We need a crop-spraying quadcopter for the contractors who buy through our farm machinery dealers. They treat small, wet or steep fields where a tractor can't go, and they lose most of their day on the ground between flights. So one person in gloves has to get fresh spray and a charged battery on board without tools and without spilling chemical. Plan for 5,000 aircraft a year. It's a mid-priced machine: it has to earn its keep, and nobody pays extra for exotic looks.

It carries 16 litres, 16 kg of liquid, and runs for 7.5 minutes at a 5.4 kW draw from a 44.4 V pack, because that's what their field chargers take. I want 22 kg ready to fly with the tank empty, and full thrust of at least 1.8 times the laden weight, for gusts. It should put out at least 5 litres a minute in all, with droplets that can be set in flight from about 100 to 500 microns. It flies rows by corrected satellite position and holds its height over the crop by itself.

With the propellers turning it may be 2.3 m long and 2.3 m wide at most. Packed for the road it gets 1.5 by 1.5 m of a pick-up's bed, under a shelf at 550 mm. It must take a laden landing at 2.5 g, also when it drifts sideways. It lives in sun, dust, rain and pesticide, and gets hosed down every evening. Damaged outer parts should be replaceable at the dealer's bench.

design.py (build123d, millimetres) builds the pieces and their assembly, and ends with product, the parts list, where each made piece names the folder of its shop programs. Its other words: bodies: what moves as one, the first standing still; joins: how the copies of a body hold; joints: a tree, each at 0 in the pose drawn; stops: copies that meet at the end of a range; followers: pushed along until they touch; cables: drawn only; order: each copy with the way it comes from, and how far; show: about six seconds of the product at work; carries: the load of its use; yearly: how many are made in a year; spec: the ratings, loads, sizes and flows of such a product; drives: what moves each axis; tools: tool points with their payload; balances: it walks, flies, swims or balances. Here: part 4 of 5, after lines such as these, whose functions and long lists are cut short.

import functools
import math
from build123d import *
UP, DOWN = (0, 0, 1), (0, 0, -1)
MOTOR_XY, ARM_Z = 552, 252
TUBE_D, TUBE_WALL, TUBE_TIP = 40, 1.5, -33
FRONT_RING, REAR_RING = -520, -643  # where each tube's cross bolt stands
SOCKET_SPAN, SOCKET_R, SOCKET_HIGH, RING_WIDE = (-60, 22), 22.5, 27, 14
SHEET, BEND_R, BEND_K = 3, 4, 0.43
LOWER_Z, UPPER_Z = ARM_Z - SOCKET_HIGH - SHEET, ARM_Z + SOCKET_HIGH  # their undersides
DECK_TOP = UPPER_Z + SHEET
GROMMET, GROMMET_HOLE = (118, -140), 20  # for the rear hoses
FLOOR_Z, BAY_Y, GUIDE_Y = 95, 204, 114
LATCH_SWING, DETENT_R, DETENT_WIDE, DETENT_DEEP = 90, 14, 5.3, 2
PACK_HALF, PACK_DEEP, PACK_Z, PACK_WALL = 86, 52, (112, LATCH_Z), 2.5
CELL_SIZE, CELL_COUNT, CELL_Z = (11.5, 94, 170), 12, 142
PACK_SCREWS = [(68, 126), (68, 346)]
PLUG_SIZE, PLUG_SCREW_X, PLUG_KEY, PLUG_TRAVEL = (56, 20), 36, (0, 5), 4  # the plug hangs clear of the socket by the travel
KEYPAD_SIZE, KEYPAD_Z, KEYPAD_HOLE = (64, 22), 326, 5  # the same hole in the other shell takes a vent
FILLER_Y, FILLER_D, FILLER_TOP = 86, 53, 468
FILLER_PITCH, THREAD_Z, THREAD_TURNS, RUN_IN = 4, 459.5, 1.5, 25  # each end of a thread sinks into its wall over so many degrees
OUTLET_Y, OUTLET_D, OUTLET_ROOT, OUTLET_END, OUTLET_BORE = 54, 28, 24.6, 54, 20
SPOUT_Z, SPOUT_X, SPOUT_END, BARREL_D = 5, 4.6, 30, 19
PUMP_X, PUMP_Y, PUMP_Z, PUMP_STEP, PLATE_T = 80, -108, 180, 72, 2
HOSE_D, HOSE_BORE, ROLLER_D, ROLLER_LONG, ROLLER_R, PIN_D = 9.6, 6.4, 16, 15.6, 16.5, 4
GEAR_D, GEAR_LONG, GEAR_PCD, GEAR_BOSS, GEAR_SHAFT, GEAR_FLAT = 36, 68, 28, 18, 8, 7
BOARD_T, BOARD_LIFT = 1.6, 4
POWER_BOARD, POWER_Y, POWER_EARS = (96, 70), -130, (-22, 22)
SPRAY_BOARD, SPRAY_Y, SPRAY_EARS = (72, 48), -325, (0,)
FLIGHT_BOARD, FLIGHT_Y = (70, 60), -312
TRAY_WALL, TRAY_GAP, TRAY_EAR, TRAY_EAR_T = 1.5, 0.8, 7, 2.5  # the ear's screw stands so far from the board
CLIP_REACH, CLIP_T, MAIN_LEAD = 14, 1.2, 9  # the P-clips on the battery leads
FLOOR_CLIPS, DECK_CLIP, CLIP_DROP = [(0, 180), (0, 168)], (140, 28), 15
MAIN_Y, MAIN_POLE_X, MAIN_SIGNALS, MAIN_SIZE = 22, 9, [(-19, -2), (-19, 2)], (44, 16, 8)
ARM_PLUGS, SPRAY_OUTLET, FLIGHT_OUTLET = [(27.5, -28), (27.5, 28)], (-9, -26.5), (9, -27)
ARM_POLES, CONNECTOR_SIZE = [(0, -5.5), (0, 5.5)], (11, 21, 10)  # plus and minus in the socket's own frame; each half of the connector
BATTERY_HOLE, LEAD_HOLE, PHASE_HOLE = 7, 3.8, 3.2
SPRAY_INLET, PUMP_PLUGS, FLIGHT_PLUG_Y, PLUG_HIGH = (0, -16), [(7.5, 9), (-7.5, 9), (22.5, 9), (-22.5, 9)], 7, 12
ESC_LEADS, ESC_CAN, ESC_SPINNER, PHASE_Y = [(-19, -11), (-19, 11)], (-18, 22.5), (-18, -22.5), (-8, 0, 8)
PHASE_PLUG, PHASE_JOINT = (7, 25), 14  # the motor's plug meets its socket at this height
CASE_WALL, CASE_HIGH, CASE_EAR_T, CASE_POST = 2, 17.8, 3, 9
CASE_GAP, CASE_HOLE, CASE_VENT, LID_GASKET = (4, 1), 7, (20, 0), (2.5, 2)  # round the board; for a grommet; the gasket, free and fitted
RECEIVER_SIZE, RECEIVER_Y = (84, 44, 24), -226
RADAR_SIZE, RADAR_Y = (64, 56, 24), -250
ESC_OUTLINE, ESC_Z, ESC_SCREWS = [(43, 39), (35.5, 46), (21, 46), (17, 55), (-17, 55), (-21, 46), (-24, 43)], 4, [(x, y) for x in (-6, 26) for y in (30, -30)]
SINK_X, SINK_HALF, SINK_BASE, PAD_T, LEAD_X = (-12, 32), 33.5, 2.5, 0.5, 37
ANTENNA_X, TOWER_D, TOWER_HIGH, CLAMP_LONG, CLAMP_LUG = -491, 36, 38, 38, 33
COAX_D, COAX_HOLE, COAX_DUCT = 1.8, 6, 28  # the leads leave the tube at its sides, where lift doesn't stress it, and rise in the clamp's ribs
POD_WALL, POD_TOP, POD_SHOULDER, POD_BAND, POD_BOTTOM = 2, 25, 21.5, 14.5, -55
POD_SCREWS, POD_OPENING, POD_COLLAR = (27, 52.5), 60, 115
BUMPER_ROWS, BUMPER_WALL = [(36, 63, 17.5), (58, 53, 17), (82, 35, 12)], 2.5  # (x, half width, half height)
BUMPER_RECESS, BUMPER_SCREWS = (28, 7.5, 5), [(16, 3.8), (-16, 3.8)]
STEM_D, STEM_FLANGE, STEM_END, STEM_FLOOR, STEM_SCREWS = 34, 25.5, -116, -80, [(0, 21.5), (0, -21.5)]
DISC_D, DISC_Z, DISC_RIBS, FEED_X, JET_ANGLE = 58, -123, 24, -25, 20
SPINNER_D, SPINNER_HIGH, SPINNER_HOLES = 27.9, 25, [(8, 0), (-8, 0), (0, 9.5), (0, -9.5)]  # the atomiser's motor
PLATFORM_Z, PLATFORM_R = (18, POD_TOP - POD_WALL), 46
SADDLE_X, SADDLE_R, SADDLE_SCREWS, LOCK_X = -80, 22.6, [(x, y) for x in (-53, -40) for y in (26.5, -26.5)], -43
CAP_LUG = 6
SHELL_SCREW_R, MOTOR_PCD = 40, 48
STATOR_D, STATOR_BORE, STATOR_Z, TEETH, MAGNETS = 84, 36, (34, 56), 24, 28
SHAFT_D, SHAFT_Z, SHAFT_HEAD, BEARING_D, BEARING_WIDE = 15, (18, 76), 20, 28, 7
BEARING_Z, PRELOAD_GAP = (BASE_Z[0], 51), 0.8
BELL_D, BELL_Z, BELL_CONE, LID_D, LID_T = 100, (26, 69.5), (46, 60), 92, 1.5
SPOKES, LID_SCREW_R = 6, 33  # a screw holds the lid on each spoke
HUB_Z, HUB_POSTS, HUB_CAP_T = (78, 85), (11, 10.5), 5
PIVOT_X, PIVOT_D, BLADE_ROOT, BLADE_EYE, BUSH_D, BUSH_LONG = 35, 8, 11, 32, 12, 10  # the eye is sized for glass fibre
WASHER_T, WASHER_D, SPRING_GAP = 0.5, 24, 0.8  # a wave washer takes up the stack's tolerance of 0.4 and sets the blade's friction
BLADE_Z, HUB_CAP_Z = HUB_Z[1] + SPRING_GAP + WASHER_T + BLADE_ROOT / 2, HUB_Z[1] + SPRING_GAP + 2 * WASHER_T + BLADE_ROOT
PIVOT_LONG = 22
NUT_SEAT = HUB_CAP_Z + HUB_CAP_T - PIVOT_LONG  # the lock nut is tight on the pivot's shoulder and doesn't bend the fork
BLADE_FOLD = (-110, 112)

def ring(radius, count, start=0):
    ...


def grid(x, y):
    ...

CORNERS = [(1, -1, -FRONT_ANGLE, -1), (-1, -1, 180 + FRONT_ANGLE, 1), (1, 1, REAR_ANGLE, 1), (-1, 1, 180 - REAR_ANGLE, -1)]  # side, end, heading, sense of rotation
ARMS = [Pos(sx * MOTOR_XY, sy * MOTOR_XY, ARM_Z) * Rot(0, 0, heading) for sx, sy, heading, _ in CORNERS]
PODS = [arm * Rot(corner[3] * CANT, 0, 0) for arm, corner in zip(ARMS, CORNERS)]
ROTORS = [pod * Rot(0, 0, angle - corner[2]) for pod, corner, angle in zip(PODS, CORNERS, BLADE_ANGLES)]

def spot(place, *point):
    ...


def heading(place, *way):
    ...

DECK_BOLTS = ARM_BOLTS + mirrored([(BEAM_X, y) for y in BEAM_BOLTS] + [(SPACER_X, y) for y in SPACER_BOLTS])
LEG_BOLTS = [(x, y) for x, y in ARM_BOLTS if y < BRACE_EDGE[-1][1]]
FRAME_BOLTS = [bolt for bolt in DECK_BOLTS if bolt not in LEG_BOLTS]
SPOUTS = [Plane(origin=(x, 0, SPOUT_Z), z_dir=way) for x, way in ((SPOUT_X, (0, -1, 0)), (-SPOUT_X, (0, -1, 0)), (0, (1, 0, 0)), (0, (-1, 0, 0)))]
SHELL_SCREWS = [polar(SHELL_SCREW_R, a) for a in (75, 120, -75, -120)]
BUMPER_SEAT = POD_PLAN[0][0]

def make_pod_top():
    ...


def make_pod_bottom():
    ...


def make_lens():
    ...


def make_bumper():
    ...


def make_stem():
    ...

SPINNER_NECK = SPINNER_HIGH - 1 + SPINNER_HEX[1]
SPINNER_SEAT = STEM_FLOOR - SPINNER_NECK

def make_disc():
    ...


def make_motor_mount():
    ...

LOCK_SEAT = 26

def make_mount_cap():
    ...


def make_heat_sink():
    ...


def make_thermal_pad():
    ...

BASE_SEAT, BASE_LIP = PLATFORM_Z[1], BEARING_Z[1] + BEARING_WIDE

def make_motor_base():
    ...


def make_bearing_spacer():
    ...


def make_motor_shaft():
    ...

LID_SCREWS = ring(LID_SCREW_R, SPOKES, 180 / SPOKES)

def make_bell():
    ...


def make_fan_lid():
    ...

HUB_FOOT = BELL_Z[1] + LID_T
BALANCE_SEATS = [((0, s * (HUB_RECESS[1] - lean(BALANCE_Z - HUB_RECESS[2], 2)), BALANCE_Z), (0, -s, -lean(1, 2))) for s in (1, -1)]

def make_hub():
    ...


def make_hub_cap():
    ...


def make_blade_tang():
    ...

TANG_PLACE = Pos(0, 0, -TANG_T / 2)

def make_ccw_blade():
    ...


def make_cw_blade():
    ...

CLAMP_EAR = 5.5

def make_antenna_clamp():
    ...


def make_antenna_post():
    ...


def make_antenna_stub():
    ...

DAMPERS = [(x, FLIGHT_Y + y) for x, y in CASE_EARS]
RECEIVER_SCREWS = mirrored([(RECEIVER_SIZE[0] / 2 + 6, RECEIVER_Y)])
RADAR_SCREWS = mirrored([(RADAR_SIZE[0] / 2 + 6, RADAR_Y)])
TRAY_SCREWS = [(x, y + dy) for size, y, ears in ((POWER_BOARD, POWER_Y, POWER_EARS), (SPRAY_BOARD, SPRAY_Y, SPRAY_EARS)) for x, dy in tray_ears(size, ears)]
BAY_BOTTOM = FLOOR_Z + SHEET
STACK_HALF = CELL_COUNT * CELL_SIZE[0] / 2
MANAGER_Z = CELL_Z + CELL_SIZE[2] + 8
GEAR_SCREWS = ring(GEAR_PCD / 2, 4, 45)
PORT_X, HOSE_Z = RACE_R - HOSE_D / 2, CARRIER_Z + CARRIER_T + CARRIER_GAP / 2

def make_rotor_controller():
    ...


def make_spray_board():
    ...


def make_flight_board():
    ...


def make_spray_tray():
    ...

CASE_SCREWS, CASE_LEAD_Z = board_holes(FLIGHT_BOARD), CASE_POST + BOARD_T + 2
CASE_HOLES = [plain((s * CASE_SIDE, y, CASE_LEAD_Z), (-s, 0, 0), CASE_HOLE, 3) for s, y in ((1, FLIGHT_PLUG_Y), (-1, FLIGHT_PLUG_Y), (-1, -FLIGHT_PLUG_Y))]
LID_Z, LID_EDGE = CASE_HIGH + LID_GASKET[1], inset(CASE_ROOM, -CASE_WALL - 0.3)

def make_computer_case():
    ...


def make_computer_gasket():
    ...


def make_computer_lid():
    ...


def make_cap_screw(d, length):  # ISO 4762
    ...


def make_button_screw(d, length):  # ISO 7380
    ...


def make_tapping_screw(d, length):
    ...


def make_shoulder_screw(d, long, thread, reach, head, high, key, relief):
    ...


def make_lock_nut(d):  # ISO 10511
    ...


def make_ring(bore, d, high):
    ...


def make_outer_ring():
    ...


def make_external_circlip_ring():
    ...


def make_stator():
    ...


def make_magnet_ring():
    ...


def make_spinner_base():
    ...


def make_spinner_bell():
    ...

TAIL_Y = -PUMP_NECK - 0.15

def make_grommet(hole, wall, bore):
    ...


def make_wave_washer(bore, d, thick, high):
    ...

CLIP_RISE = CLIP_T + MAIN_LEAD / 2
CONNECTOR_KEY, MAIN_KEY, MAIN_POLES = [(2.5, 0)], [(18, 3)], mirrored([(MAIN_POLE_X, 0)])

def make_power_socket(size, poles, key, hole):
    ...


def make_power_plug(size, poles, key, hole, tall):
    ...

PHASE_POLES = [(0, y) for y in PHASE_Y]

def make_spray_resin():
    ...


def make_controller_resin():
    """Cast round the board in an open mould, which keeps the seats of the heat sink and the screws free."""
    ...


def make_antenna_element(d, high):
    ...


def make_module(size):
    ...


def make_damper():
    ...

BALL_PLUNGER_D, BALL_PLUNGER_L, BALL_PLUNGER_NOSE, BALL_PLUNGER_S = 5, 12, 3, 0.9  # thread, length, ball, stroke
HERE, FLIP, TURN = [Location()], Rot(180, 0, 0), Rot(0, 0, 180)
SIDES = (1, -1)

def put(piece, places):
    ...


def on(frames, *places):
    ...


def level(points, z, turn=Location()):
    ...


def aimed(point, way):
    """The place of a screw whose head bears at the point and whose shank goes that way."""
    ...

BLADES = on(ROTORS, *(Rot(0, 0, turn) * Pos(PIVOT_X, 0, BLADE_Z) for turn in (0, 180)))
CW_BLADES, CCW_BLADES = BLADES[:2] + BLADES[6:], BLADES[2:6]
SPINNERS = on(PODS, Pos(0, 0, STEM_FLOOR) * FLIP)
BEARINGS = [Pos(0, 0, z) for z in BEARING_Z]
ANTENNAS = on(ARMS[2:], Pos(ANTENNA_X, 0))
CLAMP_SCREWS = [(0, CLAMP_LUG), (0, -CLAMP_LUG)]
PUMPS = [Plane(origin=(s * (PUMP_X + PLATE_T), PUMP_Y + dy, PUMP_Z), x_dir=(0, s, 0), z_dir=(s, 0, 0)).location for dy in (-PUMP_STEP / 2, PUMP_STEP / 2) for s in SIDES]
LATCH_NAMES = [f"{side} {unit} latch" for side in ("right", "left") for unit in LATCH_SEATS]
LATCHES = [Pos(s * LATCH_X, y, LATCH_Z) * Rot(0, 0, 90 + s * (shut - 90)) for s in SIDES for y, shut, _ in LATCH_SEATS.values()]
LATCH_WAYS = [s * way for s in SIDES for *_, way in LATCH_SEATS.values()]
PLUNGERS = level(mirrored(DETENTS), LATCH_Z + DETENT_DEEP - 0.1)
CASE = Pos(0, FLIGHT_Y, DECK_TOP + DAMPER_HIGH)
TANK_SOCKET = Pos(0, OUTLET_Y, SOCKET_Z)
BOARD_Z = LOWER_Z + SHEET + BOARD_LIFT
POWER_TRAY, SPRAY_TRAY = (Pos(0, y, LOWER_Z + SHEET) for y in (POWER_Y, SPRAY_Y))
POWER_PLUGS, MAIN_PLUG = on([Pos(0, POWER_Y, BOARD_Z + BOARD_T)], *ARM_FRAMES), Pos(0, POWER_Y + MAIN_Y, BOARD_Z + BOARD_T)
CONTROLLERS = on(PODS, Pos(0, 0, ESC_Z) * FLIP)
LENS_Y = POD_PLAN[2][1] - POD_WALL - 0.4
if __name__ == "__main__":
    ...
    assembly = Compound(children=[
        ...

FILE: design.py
        *put(make_power_socket(CONNECTOR_SIZE, ARM_POLES, CONNECTOR_KEY, LEAD_HOLE), POWER_PLUGS),  # Arm power socket
        *put(make_power_plug(CONNECTOR_SIZE, ARM_POLES, CONNECTOR_KEY, LEAD_HOLE, CONNECTOR_SIZE[2]), POWER_PLUGS),  # Arm power plug
        *put(make_spray_tray(), [SPRAY_TRAY]),  # Spray tray
        *put(make_spray_board(), [Pos(0, SPRAY_Y, BOARD_Z)]),  # Spray board
        *put(make_spray_resin(), [SPRAY_TRAY]),  # Spray resin
        *put(make_button_screw(3, 6), level(TRAY_SCREWS, LOWER_Z + SHEET + TRAY_EAR_T)),  # Tray screw
        *put(make_damper(), level(DAMPERS, DECK_TOP)),  # Damper
        *put(make_computer_case(), [CASE]),  # Computer case
        *put(make_grommet(CASE_HOLE, CASE_WALL + 0.2, 3.9), on([CASE], *(aimed(mouth, way) for mouth, way, *_ in CASE_HOLES))),  # Computer grommet
        *put(make_flight_board(), [CASE * Pos(0, 0, CASE_POST)]),  # Flight board
        *put(make_computer_gasket(), [CASE * Pos(0, 0, LID_Z - LID_GASKET[0])]),  # Computer gasket
        *put(make_computer_lid(), [CASE * Pos(0, 0, LID_Z)]),  # Computer lid
        *put(make_ring(3.2, 7, 0.5), on([CASE], *level(CASE_SCREWS, LID_Z + CASE_WALL))),  # Sealing washer
        *put(make_tapping_screw(2.9, 19), on([CASE], *level(CASE_SCREWS, LID_Z + CASE_WALL + 0.5))),  # Computer screw
        *put(make_module(RECEIVER_SIZE), [Pos(0, RECEIVER_Y, DECK_TOP)]),  # Receiver
        *put(make_module(RADAR_SIZE), [Pos(0, RADAR_Y, LOWER_Z) * FLIP]),  # Radar
        *put(make_button_screw(3, 6), level(RECEIVER_SCREWS, DECK_TOP + 3) + level(RADAR_SCREWS, LOWER_Z - 3, FLIP)),  # Module screw
        *put(make_grommet(COAX_HOLE, TUBE_WALL + 0.3, 3), on(ANTENNAS, *(aimed((0, s * TUBE_D / 2, 0), (0, -s, 0)) for s in SIDES))),  # Coax grommet
        *put(make_antenna_clamp(), on(ANTENNAS, Location(), FLIP)),  # Antenna clamp
        *put(make_button_screw(3, 16), on(ANTENNAS, *level(CLAMP_SCREWS, CLAMP_EAR))),  # Antenna screw
        *put(make_lock_nut(3), on(ANTENNAS, *level(CLAMP_SCREWS, -CLAMP_EAR, FLIP))),  # Antenna nut
        *put(make_antenna_element(17, 66), on(ANTENNAS, Pos(0, 0, TOWER_HIGH))),  # Helix antenna
        *put(make_antenna_element(8, 68), on(ANTENNAS, FLIP * Pos(0, 0, TOWER_HIGH))),  # Radio antenna
        *put(make_antenna_post(), ANTENNAS),  # Antenna post
        *put(make_antenna_stub(), on(ANTENNAS, FLIP)),  # Antenna stub
        *put(make_motor_mount(), PODS),  # Motor mount
        *put(make_mount_cap(), on(PODS, FLIP)),  # Mount cap
        *put(make_cap_screw(4, 14), on(PODS, *level(SADDLE_SCREWS, -CAP_LUG, FLIP))),  # Mount screw
        *put(make_button_screw(4, 8), on(PODS, Pos(LOCK_X, 0, -LOCK_SEAT) * FLIP)),  # Locking screw
        *put(make_pod_top(), PODS),  # Pod top
        *put(make_button_screw(3, 6), on(PODS, *level(SHELL_SCREWS, POD_TOP))),  # Shell screw
        *put(make_pod_bottom(), PODS),  # Pod bottom
        *put(make_tapping_screw(2.9, 13), on(PODS, *level(grid(*POD_SCREWS), -3, FLIP))),  # Pod screw
        *put(make_lens(), on(PODS, *(Pos(0, s * LENS_Y) * Rot(-90 * s, 0, 0) for s in SIDES))),  # Lens
        *put(make_bumper(), PODS),  # Bumper
        *put(make_tapping_screw(2.9, 9.5), on(PODS, *(aimed((BUMPER_SEAT + BUMPER_WALL, y, z), (-1, 0, 0)) for y, z in BUMPER_SCREWS))),  # Bumper screw
        *put(make_heat_sink(), PODS),  # Heat sink
        *put(make_thermal_pad(), on(PODS, Pos(0, 0, ESC_Z))),  # Thermal pad
        *put(make_rotor_controller(), CONTROLLERS),  # Rotor controller
        *put(make_power_socket((*PHASE_PLUG, PHASE_JOINT - ESC_Z), PHASE_POLES, [], PHASE_HOLE), on(PODS, Pos(LEAD_X, 0, ESC_Z))),  # Motor socket
        *put(make_controller_resin(), CONTROLLERS),  # Controller resin
        *put(make_cap_screw(3, 20), on(PODS, *level(ESC_SCREWS, ESC_Z - BOARD_T, FLIP))),  # Controller screw
        *put(make_stem(), PODS),  # Stem
        *put(make_tapping_screw(2.9, 9.5), on(PODS, *level(STEM_SCREWS, POD_BOTTOM - 3, FLIP))),  # Stem screw
        *put(make_spinner_base(), SPINNERS),  # Atomiser stator
        *put(make_spinner_bell(), SPINNERS),  # Atomiser rotor
        *put(make_button_screw(3, 6), on(PODS, *level(SPINNER_HOLES, STEM_FLOOR + 3))),  # Atomiser screw
        *put(make_disc(), PODS),  # Disc
        *put(make_lock_nut(6), on(PODS, Pos(0, 0, SPINNER_SEAT - 3) * FLIP)),  # Disc nut
        *put(make_motor_base(), PODS),  # Motor base
        *put(make_cap_screw(5, 12), on(PODS, *level(ring(MOTOR_PCD / 2, 4, 45), PLATFORM_Z[0], FLIP))),  # Motor screw
        *put(make_stator(), PODS),  # Stator
        *put(make_outer_ring(), on(PODS, *BEARINGS)),  # Bearing outer ring
        *put(make_ring(SHAFT_D, 19.2, BEARING_WIDE), on(PODS, *BEARINGS)),  # Bearing inner ring
        *put(make_bearing_spacer(), on(PODS, Pos(0, 0, BEARING_Z[0] + BEARING_WIDE))),  # Bearing spacer
        *put(make_motor_shaft(), ROTORS),  # Motor shaft
        *put(make_external_circlip_ring(), on(ROTORS, Pos(0, 0, BEARING_Z[0] - 1))),  # Circlip
        *put(make_wave_washer(15.2, 19, 0.2, PRELOAD_GAP), on(ROTORS, Pos(0, 0, BASE_LIP))),  # Preload washer
        *put(make_bell(), ROTORS),  # Bell
        *put(make_magnet_ring(), ROTORS),  # Magnet ring
        *put(make_fan_lid(), on(ROTORS, Pos(0, 0, BELL_Z[1]))),  # Fan lid
        *put(make_button_screw(3, 6), on(ROTORS, *level(LID_SCREWS, HUB_FOOT))),  # Lid screw
        *put(make_hub(), ROTORS),  # Hub
        *put(make_hub_cap(), on(ROTORS, Pos(0, 0, HUB_CAP_Z))),  # Hub cap
        *put(make_button_screw(4, 40), on(ROTORS, *level(grid(*HUB_POSTS), HUB_CAP_Z + HUB_CAP_T))),  # Hub screw
        *put(make_button_screw(5, 8), on(ROTORS, *(aimed(*seat) for seat in BALANCE_SEATS))),  # Balance screw
        *put(make_shoulder_screw(PIVOT_D, PIVOT_LONG, 6, 9, 13, 3, 4, 0.8), on(BLADES, Pos(0, 0, NUT_SEAT - BLADE_Z))),  # Blade pivot
        *put(make_lock_nut(6), on(BLADES, Pos(0, 0, NUT_SEAT - BLADE_Z) * FLIP)),  # Pivot nut
        *put(make_wave_washer(PIVOT_D + 0.2, 14, 0.15, SPRING_GAP), on(BLADES, Pos(0, 0, HUB_Z[1] - BLADE_Z))),  # Blade spring
        *put(make_ring(PIVOT_D + 0.2, WASHER_D, WASHER_T), on(BLADES, Pos(0, 0, -BLADE_ROOT / 2 - WASHER_T), Pos(0, 0, BLADE_ROOT / 2))),  # Blade washer
        *put(make_ring(PIVOT_D + 0.05, BUSH_D, BUSH_LONG), on(BLADES, Pos(0, 0, -BUSH_LONG / 2))),  # Blade bush
        *put(make_blade_tang(), on(BLADES, TANG_PLACE)),  # Blade tang
        *put(make_cw_blade(), CW_BLADES),  # Clockwise blade
        *put(make_ccw_blade(), CCW_BLADES),  # Anticlockwise blade
    ])

# ---------------------------------------------------------------- pieces

def made(material, finish, *names, **more):
    return {name: {"folder": name.lower().replace(" ", "_"), "material": material, "finish": finish, **more} for name in names}


def bought(what, *names, **more):
    return {name: {"bought": what, **more} for name in names}


def thread(male, d, pitch, start, end):
    return {"male": male, "d": d, "pitch": pitch, "from": list(start), "to": list(end)}


RED, BLACK, STAINLESS = "#d81e32", "black plastic", {"material": "stainless steel 304", "finish": "stainless steel"}
ROTOR_MOTOR = "frameless outrunner motor 8422, 24 slots, 28 poles, 90 KV, 44.4 V, 5 N m rated, 9 N m peak, with a sealed 3-pole plug"
PUMP_MOTOR = "sealed brushless planetary gear motor 36 mm, 14:1, 44.4 V, 420 rpm, 0.6 N m, with driver, direction input and Hall speed output"
SPINNER = "sealed brushless atomiser motor 28 x 25, 420 KV, 44.4 V, 70 W, M6 shaft with a 12 mm hexagon hub"
PLUNGER = "ball plunger M5 x 12, slot, stainless steel, 6 to 12 N"
RESIN = {"material": "polyurethane resin", "finish": "clear"}

PIECES = {  # every screw that goes into tapped metal has a thread-locking patch
    **made("aluminium 5052-H32", "black anodised", "Lower deck", "Upper deck", "Right cheek", "Left cheek", "Bay floor", "Pump plate"),
    **made("aluminium 5052-H32", f"{RED} paint", "Fan lid"),
    **made("aluminium 5052-H32", "aluminium", "Hose guard"),
    **made("aluminium 6063-T6", "black anodised", "Side beam", "Deck spacer", "Battery rail", "Skid", "Heat sink"),
    **made("aluminium 6061-T6", "black anodised", "Front arm", "Rear arm", "Leg brace", "Tank guide", "Motor base"),
    **made("aluminium 6061-T6", "aluminium", "Bearing spacer", "Blade tang"),
    **made("aluminium A380", "black paint", "Arm socket", "Right front leg", "Left front leg", "Right rear leg", "Left rear leg", "Hub", "Hub cap"),
    **made("aluminium A380", "aluminium", "Motor mount", "Mount cap"),
    **made("aluminium A380", f"{RED} paint", "Bell"),
    **made("stainless steel 303", "stainless steel", "Motor shaft"),
    **made("PC-ABS", f"{RED} plastic", "Nose", "Pod top", "Pod bottom"),
    **made("PC-ABS V0", "dark grey plastic", "Battery shell", "Computer case", "Computer lid", "Power tray", "Spray tray"),
    **made("ASA", BLACK, "Antenna post", "Antenna stub", "Intake grille"),
    **made("PC", "white plastic", "Lens"),
    **made("TPU", BLACK, "Bumper"),
    **made("PA6-GF30", BLACK, "Right shoulder", "Left shoulder", "Shoe", "Latch", "Rail foot", "Tank ramp", "Antenna clamp", "Stem", "Pump housing", "Pump cover", "Roller carrier"),
    **made("PA6-GF30", "#62666e plastic", "Clockwise blade", "Anticlockwise blade"),
    **made("acetal (POM)", BLACK, "Disc", "Tank socket", "Socket funnel"),
    **made("acetal (POM)", "white plastic", "Roller"),
    **made("HDPE", "white plastic", "Tank"),
    **made("PP", "white plastic", "Cap", "Vent lid"),
    **made("silicone", "grey rubber", "Thermal pad"),
    **made("rubber EPDM", "black rubber", "Computer gasket"),
    **made("FR4", "green", "Rotor controller", "Power board", "Spray board", "Flight board"),
    **bought("ISO4762 M3x20", "Controller screw", **STAINLESS),
    **bought("ISO4762 M4x12", "Floor screw", **STAINLESS),
    **bought("ISO4762 M4x14", "Mount screw", **STAINLESS),
    **bought("ISO4762 M4x25", "Socket screw", **STAINLESS),
    **bought("ISO4762 M5x12", "Motor screw", **STAINLESS),
    **bought("ISO4762 M5x70", "Deck bolt", **STAINLESS),
    **bought("ISO4762 M5x75", "Leg bolt", **STAINLESS),
    **bought("ISO7380 M3x6", "Shoulder screw", "Module screw", "Shell screw", "Atomiser screw", "Floor clip screw", "Tray screw", "Guard screw", "Lid screw", **STAINLESS),
    **bought("ISO7380 M3x8", "Tank socket screw", "Rail foot screw", **STAINLESS),
    **bought("ISO7380 M3x10", "Pump motor screw", **STAINLESS),
    **bought("ISO7380 M3x16", "Antenna screw", **STAINLESS),
    **bought("ISO7380 M3x20", "Deck clip screw", **STAINLESS),
    **bought("ISO7380 M4x8", "Locking screw", "Battery socket screw", "Pump plate screw", "Shoe screw", **STAINLESS),
    **bought("ISO7380 M4x40", "Hub screw", **STAINLESS),
    **bought("ISO7380 M5x8", "Rail screw", "Balance screw", **STAINLESS),
    **bought("ISO7380 M5x12", "Front leg screw", **STAINLESS),
    **bought("ISO7380 M5x14", "Foot screw", **STAINLESS),
    **bought("ISO7380 M5x30", "Guide screw", **STAINLESS),
    **bought("ISO7380 M5x35", "Rear leg screw", **STAINLESS),
    **bought("ISO7089 M5", "Rear leg washer", **STAINLESS),
    **bought("TAPPING 2.9x9.5", "Bumper screw", "Stem screw", **STAINLESS),
    **bought("TAPPING 2.9x13", "Pod screw", "Pump cover screw", **STAINLESS),
    **bought("TAPPING 2.9x19", "Computer screw", **STAINLESS),
    **bought("TAPPING 4.2x13", "Ramp screw", **STAINLESS),
    **bought("TAPPING 4.2x16", "Nose screw", "Battery screw", **STAINLESS),
    **bought("ISO10511 M3", "Antenna nut", **STAINLESS),
    **bought("ISO10511 M4", "Socket nut", **STAINLESS),
    **bought("ISO7040 M5", "Deck nut", "Latch nut", **STAINLESS),
    **bought("ISO7040 M6", "Disc nut", "Pivot nut", **STAINLESS),
    **bought("CLINCH M4", "Clinch nut", **STAINLESS),
    **bought("serrated flange nut M5, DIN 6923", "Rear leg nut", grams=1.8, threads=[thread(False, 5, 0.8, (0, 0, 0), (0, 0, 5))], **STAINLESS),
    **bought("nylon P-clip for 9 mm cable, M3", "Cable clip", material="PA6", finish=BLACK, grams=0.6),
    **bought("aluminium round spacer M3 x 15, plain, outside 6", "Clip spacer", material="aluminium", finish="aluminium", grams=0.8),
    **bought("ISO2338 4x20", "Roller pin", **STAINLESS),
    **bought(PLUNGER, "Plunger sleeve", grams=1.4, threads=[thread(True, 5, 0.8, (0, 0, -BALL_PLUNGER_L), (0, 0, 0))], **STAINLESS),
    **bought(PLUNGER, "Plunger ball", material="hardened steel", finish="hardened steel", grams=0.11),
    **bought("wave spring washer 15.2 x 19 x 0.2, for 15 mm shaft, free height 1.6, 35 N", "Preload washer", grams=0.16, flexible=True, **STAINLESS),
    **bought("split nylon snap bushing for a 20 mm hole, 3 mm panel", "Grommet", material="PA6", finish=BLACK, grams=0.6, flexible=True),
    **bought("split nylon bushing for a 37 mm bore", "Arm bush", material="PA6", finish=BLACK, grams=1.6, flexible=True),
    **bought("rubber grommet for a 6 mm hole, bore 3", "Coax grommet", material="rubber EPDM", finish="black rubber", grams=0.15, flexible=True),
    **bought("aluminium round spacer M5 x 14, plain, outside 10", "Beam sleeve", material="aluminium", finish="aluminium", grams=2.1),
    **bought("ORING 11.5x1.6", "Valve seal", material="rubber FKM", finish="black rubber", flexible=True),
    **bought("ORING 17.4x1.6", "Neck seal", material="rubber FKM", finish="black rubber", flexible=True),
    **bought("self-adhesive rubber pad 32 x 20 x 8, 70 Shore A", "Tank pad", material="rubber EPDM", finish="black rubber", grams=6),
    **bought("self-adhesive microcellular polyurethane buffer 28 x 18 x 15, 60 N/mm", "Battery seat", material="polyurethane foam", finish="black rubber", grams=4.5, flexible=True),
    **bought("BEARING 6902", "Bearing outer ring", "Bearing inner ring"),
    **bought("shaft circlip DIN 471 15 x 1, groove 14.3 x 1.1", "Circlip", material="spring steel", finish="blackened spring steel", grams=0.718),
    **bought("low-head shoulder screw 8 x 22, M6 x 9", "Blade pivot", grams=13.3, threads=[thread(True, 6, 1, (0, 0, -0.8), (0, 0, -9))], **STAINLESS),
    **bought("shoulder screw 6 x 6, M5 x 10", "Latch pivot", grams=5, threads=[thread(True, 5, 0.8, (0, 0, -1.6), (0, 0, -10))], **STAINLESS),
    **bought("ptfe washer M8, carbon-filled, 8.2 x 24 x 0.5", "Blade washer", material="PTFE", finish=BLACK, grams=0.4),
    **bought("wave spring washer 8 x 14 x 0.15, for 8 mm shaft, free height 1.6, 25 N", "Blade spring", grams=0.12, flexible=True, **STAINLESS),
    **bought("sintered bronze bush 8 x 12 x 10", "Blade bush", material="sintered bronze", finish="bronze", grams=4.2),
    **bought("NYLON M3", "Sealing washer"),
    **bought("rubber grommet for a 7 mm hole, bore 4", "Computer grommet", material="rubber EPDM", finish="black rubber", grams=0.2, flexible=True),
    **bought("clear polyurethane potting resin, 32 ml", "Power resin", grams=35, **RESIN),
    **bought("clear polyurethane potting resin, 19 ml", "Spray resin", grams=21, **RESIN),
    **bought("clear polyurethane potting resin, 23 ml", "Controller resin", grams=25, **RESIN),
    **bought("flat sealing ring 45 x 53 x 2, FKM", "Cap gasket", material="rubber FKM", finish="black rubber", grams=2.3, flexible=True),
    **bought("duckbill check valve 5 mm, opens at 5 mbar, FKM", "Vent valve", material="rubber FKM", finish="black rubber", grams=0.2),
    **bought("snap-in silicone damping ball 20 x 17 for 7 mm holes, 25 Shore A, 0.08 N/mm", "Damper", material="silicone", finish="black rubber", grams=1.3, flexible=True),
    **bought(ROTOR_MOTOR, "Stator", material="copper on silicon steel, coated with epoxy", finish="black paint", grams=520),
    **bought(ROTOR_MOTOR, "Magnet ring", material="steel with neodymium magnets", finish="steel", grams=235),
    **bought(SPINNER, "Atomiser stator", material="copper on silicon steel", finish="copper", grams=29.7, threads=[thread(False, 3, 0.5, (x, y, 0), (x, y, 3.5)) for x, y in SPINNER_HOLES]),
    **bought(SPINNER, "Atomiser rotor", material="aluminium and steel", finish="grey anodised", grams=23.3, threads=[thread(True, 6, 1, (0, 0, SPINNER_NECK), (0, 0, SPINNER_HIGH + 14))]),
    **bought(PUMP_MOTOR, "Pump motor", material="steel and zinc", finish="blackened steel", grams=250, threads=[thread(False, 3, 0.5, (x, y, 0), (x, y, -7)) for x, y in GEAR_SCREWS]),
    **bought(PUMP_MOTOR, "Pump shaft", material="steel C45", finish="steel", grams=12),
    **bought("peristaltic pump hose 6.4 x 9.6", "Pump tube", material="rubber FKM", finish="beige rubber", grams=9, tube=HOSE_D),
    **bought("panel hose tail 6.4 to 6, PP", "Hose tail", material="PP", finish="white plastic", grams=0.6),
    **bought("self-closing tank valve for a 28 x 4 neck, with strainer and FKM poppet, stroke 10", "Tank valve", material="PP", finish=BLACK, grams=22),
    **bought("lithium polymer pouch cell 3.7 V, 18 Ah, 20 C", "Cell", material="aluminium laminate", finish="aluminium", grams=410),
    **bought("self-adhesive cell compression foam 170 x 94 x 12", "Cell pad", material="foam", finish="black rubber", grams=12),
    **bought("self-adhesive foam sheet 200 x 138 x 3.5", "Cell liner", material="foam", finish="black rubber", grams=6),
    **bought("membrane keypad 64 x 22, power key and four-lamp charge gauge, IP67", "Battery keypad", material="PET", finish=BLACK, grams=2),
    **bought("self-adhesive vent membrane 12 mm in a PET ring, IP67", "Vent membrane", material="PET", finish="white plastic", grams=0.05),
    **bought("battery management module 12S, 150 A, 400 A peak, with CAN, fuse, protection, thermistor, balancer and pre-charge", "Battery manager", material="FR4", finish="green", grams=150),
    **bought("blade power plug, 2 poles and 4 signal contacts, keyed, 150 A, 400 A peak", "Battery plug", material="PA6-GF30 V0", finish=BLACK, grams=55),
    **bought("blade power socket, 2 poles and 4 signal contacts, keyed, floating 1 mm each way, drained, 150 A, 400 A peak", "Battery socket", material="PA6-GF30 V0", finish=BLACK, grams=50),
    **bought("sealed keyed power socket for boards, 2 poles at 11 mm, 45 A, 90 A peak", "Arm power socket", material="PA6-GF30 V0", finish=BLACK, grams=6),
    **bought("sealed keyed angled power plug, 2 poles at 11 mm, 45 A, 90 A peak", "Arm power plug", material="PA6-GF30 V0", finish=BLACK, grams=7),
    **bought("sealed keyed power socket for boards, 2 poles at 18 mm and 2 signal contacts, 150 A, 400 A peak", "Main power socket", material="PA6-GF30 V0", finish=BLACK, grams=16),
    **bought("sealed keyed angled power plug, 2 poles at 18 mm and 2 signal contacts, 150 A, 400 A peak", "Main power plug", material="PA6-GF30 V0", finish=BLACK, grams=22),
    **bought("sealed power socket for boards, 3 poles at 8 mm, floating contacts, 50 A, 90 A peak", "Motor socket", material="PA6-GF30 V0", finish=BLACK, grams=5),
    **bought("dual-antenna RTK receiver with 2.4 GHz radio, 12 V, 5 W, IP67", "Receiver", material="aluminium", finish="dark grey anodised", grams=130),
    **bought("24 GHz height radar, 12 V, 2 W, CAN, IP67", "Radar", material="PC", finish=BLACK, grams=85),
    **bought("GNSS helix antenna element, L1 and L2", "Helix antenna", material="copper on polyimide", finish="copper", grams=16),
    **bought("2.4 GHz dipole antenna element", "Radio antenna", material="brass", finish="brass", grams=9),
}


# ---------------------------------------------------------------- bodies, joins and joints

def some(name, k=0, count=1):
    """The copies of a piece that belong to the k-th arm, pump or side."""
    return [f"{name}-{k * count + i + 1}" for i in range(count)]


def one(name, k=0):
    return f"{name}-{k + 1}"


FOUR = range(4)
PLACES = ["front right", "front left", "rear right", "rear left"]
BLADE_NAMES = some("Clockwise blade", 0, 2) + some("Anticlockwise blade", 0, 4) + some("Clockwise blade", 1, 2)
ARM_NAMES = some("Front arm", 0, 2) + some("Rear arm", 0, 2)
CELLS = some("Cell", 0, CELL_COUNT)


def opened(unit):
    return {name: way * LATCH_SWING for name, way in zip(LATCH_NAMES, LATCH_WAYS) if unit in name}


BODIES = {"frame": ["Lower deck-1"], "tank": ["Tank-1", "Tank valve-1", "Neck seal-1", "Valve seal-1"], "cap": ["Cap-1", "Vent lid-1", "Vent valve-1", "Cap gasket-1"],
          "battery": [*some("Battery shell", 0, 2), *some("Battery screw", 0, 4), *CELLS, *some("Cell pad", 0, 2), *some("Cell liner", 0, 2), "Battery manager-1", "Battery plug-1",
                      "Battery keypad-1", "Vent membrane-1"]}
JOINS = [["Vent lid-1", "Cap-1", "weld"], ["Cap gasket-1", "Cap-1", "press"], ["Socket funnel-1", "Tank socket-1", "weld"],
         *([a, b, "glue"] for a, b in zip(CELLS, CELLS[1:])), *(["Battery manager-1", cell, "solder"] for cell in CELLS),
         *([pad, "Upper deck-1", "glue"] for pad in some("Tank pad", 0, 4)), *([grommet, "Lower deck-1", "snap"] for grommet in some("Grommet", 0, 2)),
         *([grille, "Nose-1", "glue"] for grille in some("Intake grille", 0, 2)), ["Vent valve-1", "Cap-1", "press"],
         *([nut, sheet, "press"] for nut, sheet in zip(some("Clinch nut", 0, 8), ["Lower deck-1"] * 6 + ["Bay floor-1"] * 2)),
         *([pad, cell, "glue"] for name in ("Cell pad", "Cell liner") for pad, cell in zip(some(name, 0, 2), (CELLS[-1], CELLS[0]))),
         *([part, "Battery shell-1", "glue"] for part in ("Battery shell-2", "Battery plug-1", "Vent membrane-1")), ["Battery keypad-1", "Battery shell-2", "glue"],
         *([seat, "Bay floor-1", "glue"] for seat in some("Battery seat", 0, 2)),
         *([f"{unit} resin-1", f"{unit} {part}-1", "glue"] for unit in ("Power", "Spray") for part in ("tray", "board")),
         ["Main power socket-1", "Power board-1", "solder"], ["Main power plug-1", "Main power socket-1", "press"],
         *([damper, part, "snap"] for damper in some("Damper", 0, 4) for part in ("Upper deck-1", "Computer case-1")),
         *([grommet, "Computer case-1", "snap"] for grommet in some("Computer grommet", 0, 3)),
         *([part, "Computer lid-1", "glue"] for part in ("Computer gasket-1", "Vent membrane-2"))]
JOINTS = [
    # A hand lifts tank and battery out once their latches are open
    {"name": "tank", "type": "slide", "on": "frame", "moves": "tank", "at": [0, OUTLET_Y, DECK_TOP], "axis": UP, "range": [0, 270], "comes_out": True, "holds_by": "hand",
     "after": opened("tank")},
    {"name": "cap", "type": "screw", "on": "tank", "moves": "cap", "at": [0, FILLER_Y, FILLER_TOP], "axis": UP, "pitch": FILLER_PITCH, "range": [0, 600], "comes_out": True},
    {"name": "battery", "type": "slide", "on": "frame", "moves": "battery", "at": [0, BAY_Y, PACK_Z[0]], "axis": UP, "range": [0, 270], "comes_out": True, "holds_by": "hand",
     "after": opened("battery")},
]
DRIVES, STOPS, FOLLOWERS = [], [], []
for k, (latch, way) in enumerate(zip(LATCH_NAMES, LATCH_WAYS)):
    ball, pair, ends = f"{latch} ball", [one("Plunger ball", k), one("Latch", k)], sorted((0, way * LATCH_SWING))
    BODIES.update({latch: pair[1:], ball: pair[:1]})
    JOINTS += [{"name": latch, "type": "hinge", "on": "frame", "moves": latch, "at": spot(LATCHES[k], 0, 0, 0), "axis": UP, "range": ends, "holds_by": pair},
               {"name": ball, "type": "slide", "on": "frame", "moves": ball, "at": spot(PLUNGERS[k], 0, 0, 0), "axis": DOWN, "range": [0, BALL_PLUNGER_S]}]
    STOPS += [{"joint": latch, "at": end, "between": [one("Latch", k), one("Plunger sleeve", k)]} for end in ends]
    FOLLOWERS.append({"joint": ball, "between": pair, "toward": -1})
for k in range(2):
    JOINS += [[one("Antenna post", k), one("Antenna clamp", 2 * k), "glue"], [one("Antenna stub", k), one("Antenna clamp", 2 * k + 1), "glue"],
              *([clamp, one("Rear arm", k), "clamp"] for clamp in some("Antenna clamp", k, 2)), *([grommet, one("Rear arm", k), "snap"] for grommet in some("Coax grommet", k, 2))]
for k, place in enumerate(PLACES):
    rotor, disc, pump, up = f"{place} rotor", f"{place} atomiser", f"{place} pump", heading(PODS[k], *UP)
    BODIES[rotor] = [*(one(name, k) for name in ("Bell", "Magnet ring", "Motor shaft", "Circlip", "Preload washer", "Fan lid", "Hub", "Hub cap")),
                     *some("Bearing inner ring", k, 2), *some("Lid screw", k, SPOKES), *some("Hub screw", k, 4), *some("Balance screw", k, 2),
                     *some("Blade pivot", k, 2), *some("Pivot nut", k, 2), *some("Blade washer", k, 4), *some("Blade spring", k, 2)]
    BODIES[disc] = [one(name, k) for name in ("Atomiser rotor", "Disc", "Disc nut")]
    BODIES[pump] = [one("Pump shaft", k), *some("Roller carrier", k, 2), *some("Roller pin", k, 3), *some("Roller", k, 3)]  # each roller also turns on its pin
    JOINS += [[one("Stator", k), one("Motor base", k), "glue"], [one("Magnet ring", k), one("Bell", k), "glue"], [one("Motor shaft", k), one("Bell", k), "glue"],
              [one("Circlip", k), one("Motor shaft", k), "snap"], [one("Arm bush", k), ARM_NAMES[k], "press"],
              [one("Arm power socket", k), "Power board-1", "solder"], [one("Motor socket", k), one("Rotor controller", k), "solder"],
              [one("Controller resin", k), one("Rotor controller", k), "glue"],
              [one("Arm power plug", k), one("Arm power socket", k), "press"],  # sprung contacts that a hand parts
              # The outer rings' seat is drawn at the nominal size; it is N7
              *([ring_name, one("Motor base", k), "press"] for ring_name in some("Bearing outer ring", k, 2)),
              *([half, ARM_NAMES[k], "clamp"] for half in [one("Motor mount", k), one("Mount cap", k), *some("Arm socket", k, 2)]),
              *([carrier, part, "press"] for carrier in some("Roller carrier", k, 2) for part in some("Roller pin", k, 3)),
              *([one("Pump tube", k), tail, "press"] for tail in some("Hose tail", k, 2))]
    JOINTS += [{"name": rotor, "type": "hinge", "on": "frame", "moves": rotor, "at": spot(PODS[k], 0, 0, STATOR_Z[0]), "axis": up},
               {"name": disc, "type": "hinge", "on": "frame", "moves": disc, "at": spot(PODS[k], 0, 0, STEM_FLOOR), "axis": up},
               {"name": pump, "type": "hinge", "on": "frame", "moves": pump, "at": spot(PUMPS[k], 0, 0, 0), "axis": heading(PUMPS[k], *UP)}]
    DRIVES += [{"joint": rotor, "by": [one("Stator", k), one("Magnet ring", k)], "rated": 5, "peak": 9, "speed": 3100 * 6, "brake": False},
               {"joint": disc, "by": [one("Atomiser stator", k), one("Atomiser rotor", k)], "rated": 0.04, "peak": 0.05, "speed": 16000 * 6, "brake": False},
               {"joint": pump, "by": [one("Pump motor", k), one("Pump shaft", k)], "rated": 0.6, "peak": 1.2, "speed": 420 * 6, "brake": False}]
    for i in (2 * k, 2 * k + 1):
        blade = f"{place} blade {i % 2 + 1}"
        BODIES[blade] = [BLADE_NAMES[i], one("Blade tang", i), one("Blade bush", i)]
        JOINS += [[BLADE_NAMES[i], one("Blade tang", i), "overmould"], [one("Blade bush", i), BLADE_NAMES[i], "press"]]
        JOINTS.append({"name": blade, "type": "hinge", "on": rotor, "moves": blade, "at": spot(BLADES[i], 0, 0, 0), "axis": up,
                       "range": sorted(CORNERS[k][3] * end for end in BLADE_FOLD), "holds_by": [one("Blade washer", 2 * i), BLADE_NAMES[i]]})


# ---------------------------------------------------------------- order of assembly

def step(copies, way=UP, travel=80):
    return {"put": [copies] if isinstance(copies, str) else copies, "from": list(way), "travel": travel}


def group(name, *steps):
    return {"group": name, "steps": [{"put": [steps[0]]}, *steps[1:]]}


def poured(resin):
    return {"put": [resin], "in_place": "poured"}


def arm_steps(k):
    up, down, out = heading(PODS[k], *UP), heading(PODS[k], *DOWN), heading(PODS[k], 1, 0, 0)
    bearings = [[one("Bearing outer ring", i), one("Bearing inner ring", i)] for i in (2 * k, 2 * k + 1)]
    antenna = [*(step(grommet, heading(ARMS[k], 0, s, 0), 20) for grommet, s in zip(some("Coax grommet", k - 2, 2), SIDES)),
               step(one("Antenna clamp", 2 * k - 4)), step(one("Antenna clamp", 2 * k - 3), DOWN), step(some("Antenna screw", k - 2, 2)), step(some("Antenna nut", k - 2, 2), DOWN),
               step(one("Helix antenna", k - 2)), step(one("Antenna post", k - 2)), step(one("Radio antenna", k - 2), DOWN), step(one("Antenna stub", k - 2), DOWN)]
    return [
        group(f"bell {k + 1}", one("Bell", k), step(one("Magnet ring", k), down), step(one("Motor shaft", k), up)),
        group(f"motor {k + 1}", one("Motor base", k), step(bearings[1], down), step(one("Bearing spacer", k), down), step(bearings[0], down), step(one("Stator", k), up),
              step(one("Preload washer", k), up), step(f"@bell {k + 1}", up), step(one("Circlip", k), down, 20)),
        group(f"atomiser {k + 1}", one("Stem", k), step([one("Atomiser stator", k), one("Atomiser rotor", k)], down), step(some("Atomiser screw", k, 4), up)),
        group(f"belly {k + 1}", one("Pod bottom", k), step(f"@atomiser {k + 1}", down), step(some("Stem screw", k, 2), down), step(one("Disc", k), down), step(one("Disc nut", k), down)),
        group(f"controller {k + 1}", one("Rotor controller", k), step(one("Motor socket", k), up), poured(one("Controller resin", k))),
        group(f"arm {k + 1}", one("Motor mount", k), step(one("Pod top", k), up), step(some("Shell screw", k, 4), up), step(f"@motor {k + 1}", up), step(some("Motor screw", k, 4), down),
              step(one("Heat sink", k), down), step(one("Thermal pad", k), down), step(f"@controller {k + 1}", down), step(some("Controller screw", k, 4), down),
              step(ARM_NAMES[k], down), step(one("Mount cap", k), down), step(some("Mount screw", k, 4), down), step(one("Locking screw", k), down),
              step(some("Lens", k, 2), down), step(f"@belly {k + 1}", down), step(some("Pod screw", k, 4), down), step(one("Bumper", k), out), step(some("Bumper screw", k, 2), out),
              *antenna * (k > 1), step(one("Arm bush", k), heading(PODS[k], -1, 0, 0), 20), step(one("Arm socket", 2 * k)), step(one("Arm socket", 2 * k + 1), DOWN), step(some("Socket screw", k, 2)), step(some("Socket nut", k, 2), DOWN)),
    ]


def propeller_steps(k):
    up, washers = heading(PODS[k], *UP), some("Blade washer", k, 4)
    blades = [group(f"blade {i + 1}", one("Blade tang", i), step(BLADE_NAMES[i], up, 20), step(one("Blade bush", i), up, 20)) for i in (2 * k, 2 * k + 1)]
    stacked = (some("Blade spring", k, 2), washers[::2], *(f"@{blade['group']}" for blade in blades), washers[1::2], one("Hub cap", k), some("Blade pivot", k, 2))
    balance = [step(screw, heading(ROTORS[k] * aimed(*seat), *UP), 20) for screw, seat in zip(some("Balance screw", k, 2), BALANCE_SEATS)]
    return [*blades, group(f"propeller {k + 1}", one("Hub", k), *(step(copies, up) for copies in stacked), step(some("Pivot nut", k, 2), heading(PODS[k], *DOWN), 20), *balance),
            *(step(copies, up) for copies in (one("Fan lid", k), some("Lid screw", k, SPOKES), f"@propeller {k + 1}", some("Hub screw", k, 4)))]


def pump_steps(s):
    out, inward, groups, steps = (SIDES[s], 0, 0), (-SIDES[s], 0, 0), [], []
    for k in (s, s + 2):
        groups += [group(f"carrier {k + 1}", one("Roller carrier", 2 * k), step(some("Roller pin", k, 3), out), step(some("Roller", k, 3), out), step(one("Roller carrier", 2 * k + 1), out)),
                   group(f"hose {k + 1}", one("Pump tube", k), step(some("Hose tail", k, 2), DOWN))]
        steps += [step([one("Pump motor", k), one("Pump shaft", k)], inward),
                  *(step(copies, out) for copies in (one("Pump housing", k), some("Pump motor screw", k, 4), f"@hose {k + 1}", f"@carrier {k + 1}", one("Pump cover", k), some("Pump cover screw", k, 3)))]
    return [*groups, group(f"pumps {s + 1}", one("Pump plate", s), *steps), step(f"@pumps {s + 1}", DOWN), step(some("Pump plate screw", s, 3), DOWN)]


def side_steps(s):
    out, inward, hand = (SIDES[s], 0, 0), (-SIDES[s], 0, 0), ("Right", "Left")[s]
    return [group(f"side {s + 1}", f"{hand} cheek-1", step(one("Battery rail", s), inward), step(one("Rail screw", s), out), step(one("Side beam", s), out), step(some("Beam sleeve", s, 6), out, 20), step(one("Tank guide", s), inward),
                  step(f"{hand} rear leg-1", out), step(some("Guide screw", s, 2), out),
                  *(step(some(name, s, 4), out) for name in ("Rear leg washer", "Rear leg screw")), step(some("Rear leg nut", s, 2), inward, 20)),
            step(f"@side {s + 1}", UP, 300),
            group(f"spacer {s + 1}", one("Deck spacer", s), step(one("Hose guard", s), out), step(some("Guard screw", s, 2), out)), step(f"@spacer {s + 1}")]


def leg_steps(s):
    return [group(f"leg {s + 1}", f"{('Right', 'Left')[s]} front leg-1", step(one("Leg brace", s)), step(some("Front leg screw", s, 2))), step(f"@leg {s + 1}", DOWN)]


def skid_steps(s):
    return [group(f"skid {s + 1}", one("Skid", s), step(some("Shoe", s, 2)), step(some("Shoe screw", s, 4))), step(f"@skid {s + 1}", DOWN), step(some("Foot screw", s, 2), DOWN)]


ORDER = [
    {"put": ["Lower deck-1"]}, step([*some("Grommet", 0, 2), *some("Clinch nut", 0, 6)]),
    group("power board", "Power board-1", step([*some("Arm power socket", 0, 4), "Main power socket-1"])), group("power module", "Power tray-1", step("@power board"), poured("Power resin-1")),
    group("spray module", "Spray tray-1", step("Spray board-1"), poured("Spray resin-1")), step("@power module"), step("@spray module"), step(some("Tray screw", 0, len(TRAY_SCREWS))), step("Main power plug-1"),
    *(step(copies, DOWN) for copies in (some("Clip spacer", 0, 2), some("Cable clip", 1, 2), some("Deck clip screw", 0, 2))),
    step("Tank ramp-1", DOWN), step(some("Ramp screw", 0, 2)), step("Radar-1", DOWN), step(some("Module screw", 1, 2), DOWN), *pump_steps(0), *pump_steps(1), *side_steps(0), *side_steps(1),
    *(s for k in FOUR for s in (*arm_steps(k), step(f"@arm {k + 1}", UP, 200), step(one("Arm power plug", k)))),
    group("upper deck", "Upper deck-1", step(some("Damper", 0, 4))), step("@upper deck", UP, 120),
    step([*some("Deck bolt", 0, len(FRAME_BOLTS)), *some("Leg bolt", 0, len(LEG_BOLTS))]), *leg_steps(0), *leg_steps(1), step(some("Deck nut", 0, len(DECK_BOLTS)), DOWN, 20),
    group("floor", "Bay floor-1", step(some("Clinch nut", 3, 2), DOWN, 20), step(["Battery socket-1", "Tank socket-1", *some("Cable clip", 0, 2), *some("Battery seat", 0, 2)]),
          step([*some("Battery socket screw", 0, 2), *some("Tank socket screw", 0, 2), *some("Floor clip screw", 0, 2)]), step("Socket funnel-1")),
    step("@floor", DOWN), step(some("Floor screw", 0, 6), DOWN),
    *(step(some(name, 0, 4)[s::2], (SIDES[s], 0, 0), 20) for name in ("Rail foot", "Rail foot screw") for s in range(2)), *skid_steps(0), *skid_steps(1),
    group("computer lid", "Computer lid-1", step("Computer gasket-1", DOWN), step("Vent membrane-2")),
    group("computer", "Computer case-1", step("Computer grommet-1", (1, 0, 0), 20), step(["Computer grommet-2", "Computer grommet-3"], (-1, 0, 0), 20),
          step("Flight board-1"), step("@computer lid"), step(some("Sealing washer", 0, 4)), step(some("Computer screw", 0, 4))), step("@computer"),
    step("Receiver-1"), step(some("Module screw", 0, 2)), step(["Right shoulder-1", "Left shoulder-1"]), step(some("Shoulder screw", 0, 4)),
    step("Nose-1", (0, -1, 0), 300), step(some("Intake grille", 0, 2), (0, -1, 0)), step(some("Nose screw", 0, 4)[1::2], (0, 1, 0), 200),
    {"put": some("Nose screw", 0, 4)[::2], "path": [[0, 45, 0], [0, 0, -100]]}, step(some("Tank pad", 0, 4)),
    *(s for k in FOUR for s in propeller_steps(k)),
    group("cap", "Cap-1", step("Vent valve-1"), step("Vent lid-1"), step("Cap gasket-1", DOWN)),
    group("valve", "Tank valve-1", step("Neck seal-1"), step("Valve seal-1", DOWN)),
    group("tank", "Tank-1", {**step("@valve", DOWN, 30), "lead": FILLER_PITCH, "at": [0, OUTLET_Y, OUTLET_END]},
          {**step("@cap", UP, 20), "lead": FILLER_PITCH, "at": [0, FILLER_Y, FILLER_TOP]}), step("@tank", UP, 360),
    group("cells", CELLS[0], *(step(cell, (1, 0, 0)) for cell in CELLS[1:]), step("Battery manager-1"),
          *(step(one("Cell pad", s), (SIDES[s], 0, 0)) for s in range(2)), *(step(one("Cell liner", s), (0, SIDES[s], 0)) for s in range(2))),
    group("battery", "Battery shell-2", step("@cells", (0, -1, 0), 120), step("Battery plug-1", (0, -1, 0)), step("Battery shell-1", (0, -1, 0)),
          step(some("Battery screw", 0, 2), (0, -1, 0)), step(some("Battery screw", 1, 2), (0, 1, 0)), step("Battery keypad-1", (0, 1, 0)), step("Vent membrane-1", (0, -1, 0))),
    step("@battery", UP, 280), *(step(some("Latch", s, 2), (SIDES[s], 0, 0)) for s in range(2)), step(some("Latch pivot", 0, 4)), step(some("Latch nut", 0, 4), DOWN, 20),
    *(step([one("Plunger sleeve", k), one("Plunger ball", k)], DOWN, 20) for k in FOUR),
]


# ---------------------------------------------------------------- cables and hoses

def cable(d, finish, *corners, body="frame", bend=6):
    """A cable along straight runs, bent at each corner as gently as the runs allow, up to so many diameters."""
    p = [Vector(corner) for corner in corners]
    ways = [(b - a).normalized() for a, b in zip(p, p[1:])]
    turns = [0, *(math.tan(math.radians(u.get_angle(v)) / 2) for u, v in zip(ways, ways[1:])), 0]
    spots = [(p[0], ways[0])]
    for i in range(1, len(p) - 1):
        reach = min(max(bend * d * turns[i], 4), *((p[j + 1] - p[j]).length * turns[i] / (turns[j] + turns[j + 1]) for j in (i - 1, i)))
        spots += [(p[i] - ways[i - 1] * reach, ways[i - 1]), (p[i] + ways[i] * reach, ways[i])]
    spots.append((p[-1], ways[-1]))
    spots = [a for a, b in zip(spots, spots[1:]) if (a[0] - b[0]).length > 2] + spots[-1:]
    return {"d": d, "finish": finish, "through": [[body, [round(v, 2) for v in at], [round(v, 4) for v in way]] for at, way in spots]}


PLUS, MINUS, SIGNAL, HOSE = "red rubber", "black rubber", "grey rubber", "beige rubber"
POWER_TOP = BOARD_Z + BOARD_T
PLUG_TOP, ESC_PLUG_TOP = POWER_TOP + PLUG_HIGH, ESC_Z - BOARD_T - PLUG_HIGH
TAIL_END = TAIL_Y - 17


def arm_cables(k):
    sx, front = CORNERS[k][0], k < 2
    root = (FRONT_RING if front else REAR_RING) + SOCKET_SPAN[0]
    side = sx if front else -sx  # the tube's side that is nearer the body's rear, or front

    def tube(x, y, z):
        return spot(ARMS[k], x, side * y, z)

    def pod(x, y, z):
        return spot(PODS[k], x, y, z)

    def body(x, y, z):
        return sx * x, y, z

    runs, (_, long, high) = [], CONNECTOR_SIZE
    for finish, x, (dy, dz), (end_x, end_y) in zip((PLUS, MINUS), (-2.8, 2.8), ((9, -3), (10, 3)), ESC_LEADS):
        lead_in = [spot(POWER_PLUGS[k], side * x, -long / 2 - y, 1.6 * high) for y in (0, 14 if front else 19)]
        runs.append(cable(5.5, finish, *lead_in, tube(root - 22, dy, dz), tube(-220, dy, dz), pod(-90, -end_y, -3), pod(end_x, -end_y, -0.4)))
    lead_in, (x, y) = [] if front else [body(72, -78, ARM_Z + 13)], ARM_PLUGS[not front]
    runs.append(cable(4, SIGNAL, body(x, POWER_Y + y, PLUG_TOP), body(x, POWER_Y + y, ARM_Z + 13), *lead_in, tube(root - 15, -7, 10), tube(-220, -7, 10),
                      pod(-100, -8, -9), pod(12, -10, -10), pod(12, -20, -37), pod(ESC_CAN[0], -ESC_CAN[1], -37), pod(ESC_CAN[0], -ESC_CAN[1], ESC_PLUG_TOP), bend=3.1))
    x, y = ESC_SPINNER
    runs.append(cable(3.5, SIGNAL, pod(x, -y, ESC_PLUG_TOP), pod(x, -y, -24), pod(5, 5, -42), pod(5, 5, -60), pod(7.2, 7.2, -70), pod(7.2, 7.2, STEM_FLOOR)))
    inlet, outlet = (spot(PUMPS[k], s * PORT_X, TAIL_END, HOSE_Z) for s in (1, -1))
    low = outlet[2] - 28
    rise = body(44, -190, 0) if front else body(GROMMET[0] + 2, GROMMET[1], 0)
    over = [] if front else [body(GROMMET[0] + 2, -70, ARM_Z - 3)]
    runs.append(cable(8, HOSE, outlet, (*outlet[:2], low), (*rise[:2], low), (*rise[:2], ARM_Z - 3), *over, tube(root - 8, -9, -3), tube(-150, -9, -3), pod(-90, 0, -5),
                      pod(FEED_X + 6, 0, -5), pod(FEED_X, 0, -46), pod(FEED_X, 0, STEM_END + 21), bend=3.1))
    start, bend = (spot(TANK_SOCKET * SPOUTS[k].location, 0, 0, along) for along in (SPOUT_END, 75))
    runs.append(cable(8, HOSE, start, bend, (*inlet[:2], 62), inlet))
    plug, (x, y) = spot(PUMPS[k], 0, 11, -PLATE_T - GEAR_LONG - 3), PUMP_PLUGS[k]
    runs.append(cable(3, SIGNAL, (plug[0] + sx * 1.5, plug[1], plug[2] + 3), (plug[0] + sx * 1.5, plug[1], 212), body(30 if front else 35, -188, 212),
                      body(30 if front else 35, -190, 258), (x, SPRAY_Y + y, 258), (x, SPRAY_Y + y, PLUG_TOP)))
    for s in (1, -1) * (not front):
        runs.append(cable(COAX_D, MINUS, body(30 + 5 * s, RECEIVER_Y + RECEIVER_SIZE[1] / 2, DECK_TOP + 14), body(30 + 5 * s, -191, DECK_TOP + 14), body(30 + 5 * s, -191, ARM_Z + 16), body(84, -70, ARM_Z + 16),
                          tube(root - 15, 6, 12 * s), tube(ANTENNA_X - 70, 6, 12 * s), tube(ANTENNA_X - 20, 9 * s, 6), tube(ANTENNA_X, 10 * s, 0),
                          *(tube(ANTENNA_X, s * y, s * z) for y, z in ((COAX_DUCT - 1.2, 0), (COAX_DUCT - 1.3, 11), (18, 23.5), (0, 23.5), (0, TOWER_HIGH - 8))), bend=3.1))
    return runs

BOOT_Y, BOOT_Z, MAIN_Z = BAY_Y - PLUG_SIZE[1] / 2 - 8, BAY_BOTTOM + CLIP_RISE, POWER_TOP + MAIN_SIZE[2] + MAIN_LEAD / 2 + 2
MAIN_END, LOOM_X, LOOM_Z = POWER_Y + MAIN_Y + MAIN_SIZE[1] / 2, DECK_CLIP[0] - CLIP_REACH, LOWER_Z - CLIP_DROP - CLIP_RISE
BUSBAR_X = PACK_HALF - PACK_WALL - 1.3


def battery_cables(s, finish):
    """From the bay's socket to the power board; and in the pack, a flat busbar of 2.5 x 14 that passes over the case's screws."""
    lead = [(CLIP_REACH, BOOT_Y, BOOT_Z), (CLIP_REACH, 135, BOOT_Z), (70, 135, BOOT_Z), (70, 135, LOOM_Z), (LOOM_X, 135, LOOM_Z), (LOOM_X, -12, LOOM_Z),
            (64, -26, 208), (34, -52, 208), (MAIN_POLE_X, -86, MAIN_Z), (MAIN_POLE_X, MAIN_END, MAIN_Z)]
    over = PACK_SCREWS[0][1] + 10
    busbar = [(STACK_HALF, BAY_Y, MANAGER_Z + 1), (BUSBAR_X, BAY_Y, MANAGER_Z + 1), (BUSBAR_X, BAY_Y, over), (48, BAY_Y, over), (40, BAY_Y, over - 8), (PLUG_SIZE[0] / 2, BAY_Y, over - 8)]
    return [cable(d, finish, *((s * x, y, z) for x, y, z in run), body=body, bend=3.1) for d, run, body in ((MAIN_LEAD, lead, "frame"), (2.5, busbar, "battery"))]


def battery_signals():
    """The manager's CAN lead to the pack's plug, its lead to the keypad, and CAN on from the bay's socket, strapped to the minus lead."""
    y, x, under, low = BAY_Y + 11, MAIN_SIGNALS[0][0], LOOM_Z - 8, PACK_SCREWS[0][1] + 10
    return [cable(2, SIGNAL, (-STACK_HALF, y, MANAGER_Z + 1), (-BUSBAR_X, y, MANAGER_Z + 1), (-BUSBAR_X, y, low), (-48, y, low), (-36, BAY_Y + 8, low - 14), (-PLUG_SIZE[0] / 2, BAY_Y + 8, low - 14), body="battery", bend=3.1),
            cable(2, SIGNAL, (0, BAY_Y + 26, KEYPAD_Z), (0, BAY_Y + PACK_DEEP, KEYPAD_Z), body="battery"),
            cable(4, SIGNAL, (-23, BOOT_Y, BOOT_Z), (-23, 144, BOOT_Z), (-70, 144, BOOT_Z), (-70, 144, under), (-LOOM_X, 144, under), (-LOOM_X, -18, under),
                  (-68, -34, 204), (-42, -56, 208), (x, -88, MAIN_Z), (x, MAIN_END, MAIN_Z), bend=3.1)]


def plug_at(place, board_y, z=PLUG_TOP):
    return place[0], board_y + place[1], z


# Supply rails
#   44.4 V (50.4 V full), 122 A in hover and 350 A for seconds: cells, battery manager (fuse, switch, pre-charge), blade plug, two 25 mm2 leads, keyed plug, power board.
#   Spray branch, 44.4 V, 3.7 A rated and 7.4 A peak: its own 10 A fuse on the power board, and 2.5 A for each pump on the spray board.
#   12 V, 2 A: its own 2 A fuse, a diode and a hold-up capacitor, then a converter on the power board, for the flight board, receiver and radar.
#   3.3 V: a regulator on each board.
# Loads
#   Rotor motors: each plugs into its pod's rotor controller (two 6 mm2 leads on a keyed plug and a CAN cable, through the arm); no brake or encoder.
#   A shunt in each phase limits the current to 85 A (43 A in hover), and a thermistor by the transistors derates it.
#   Atomiser motors: a second, small bridge on the same controller (limited to 2.2 A by its shunt), one three-core lead down the stem.
#   Pump motors, 0.92 A rated and 1.85 A peak: supply, speed, direction and Hall output from the spray board, one cable each.
#   Receiver and radar: 12 V and data from the flight board. Antennas: four coaxial leads from the receiver through the rear arms.
#   The battery manager reports cell voltages, current and temperature on CAN, so that the aircraft lands on a warning. Its switch stays shut
#   while the rotors are armed; on the ground the pack's key or a fault opens it, and a pack is off when it is dropped in.
#   There is no stop button on the aircraft: a stop command or a lost CAN signal disarms every controller and pump.
#   Controllers, power board and spray board are potted and have sealed plugs; the flight board has a sealed case.
#   The case's three leads are fine-stranded, sheathed in silicone and left untied, so that they don't stiffen its dampers.
CASE_LEADS = [spot(CASE, math.copysign(FLIGHT_BOARD[0] / 2, x), y, z) for (x, y, z), *_ in CASE_HOLES]
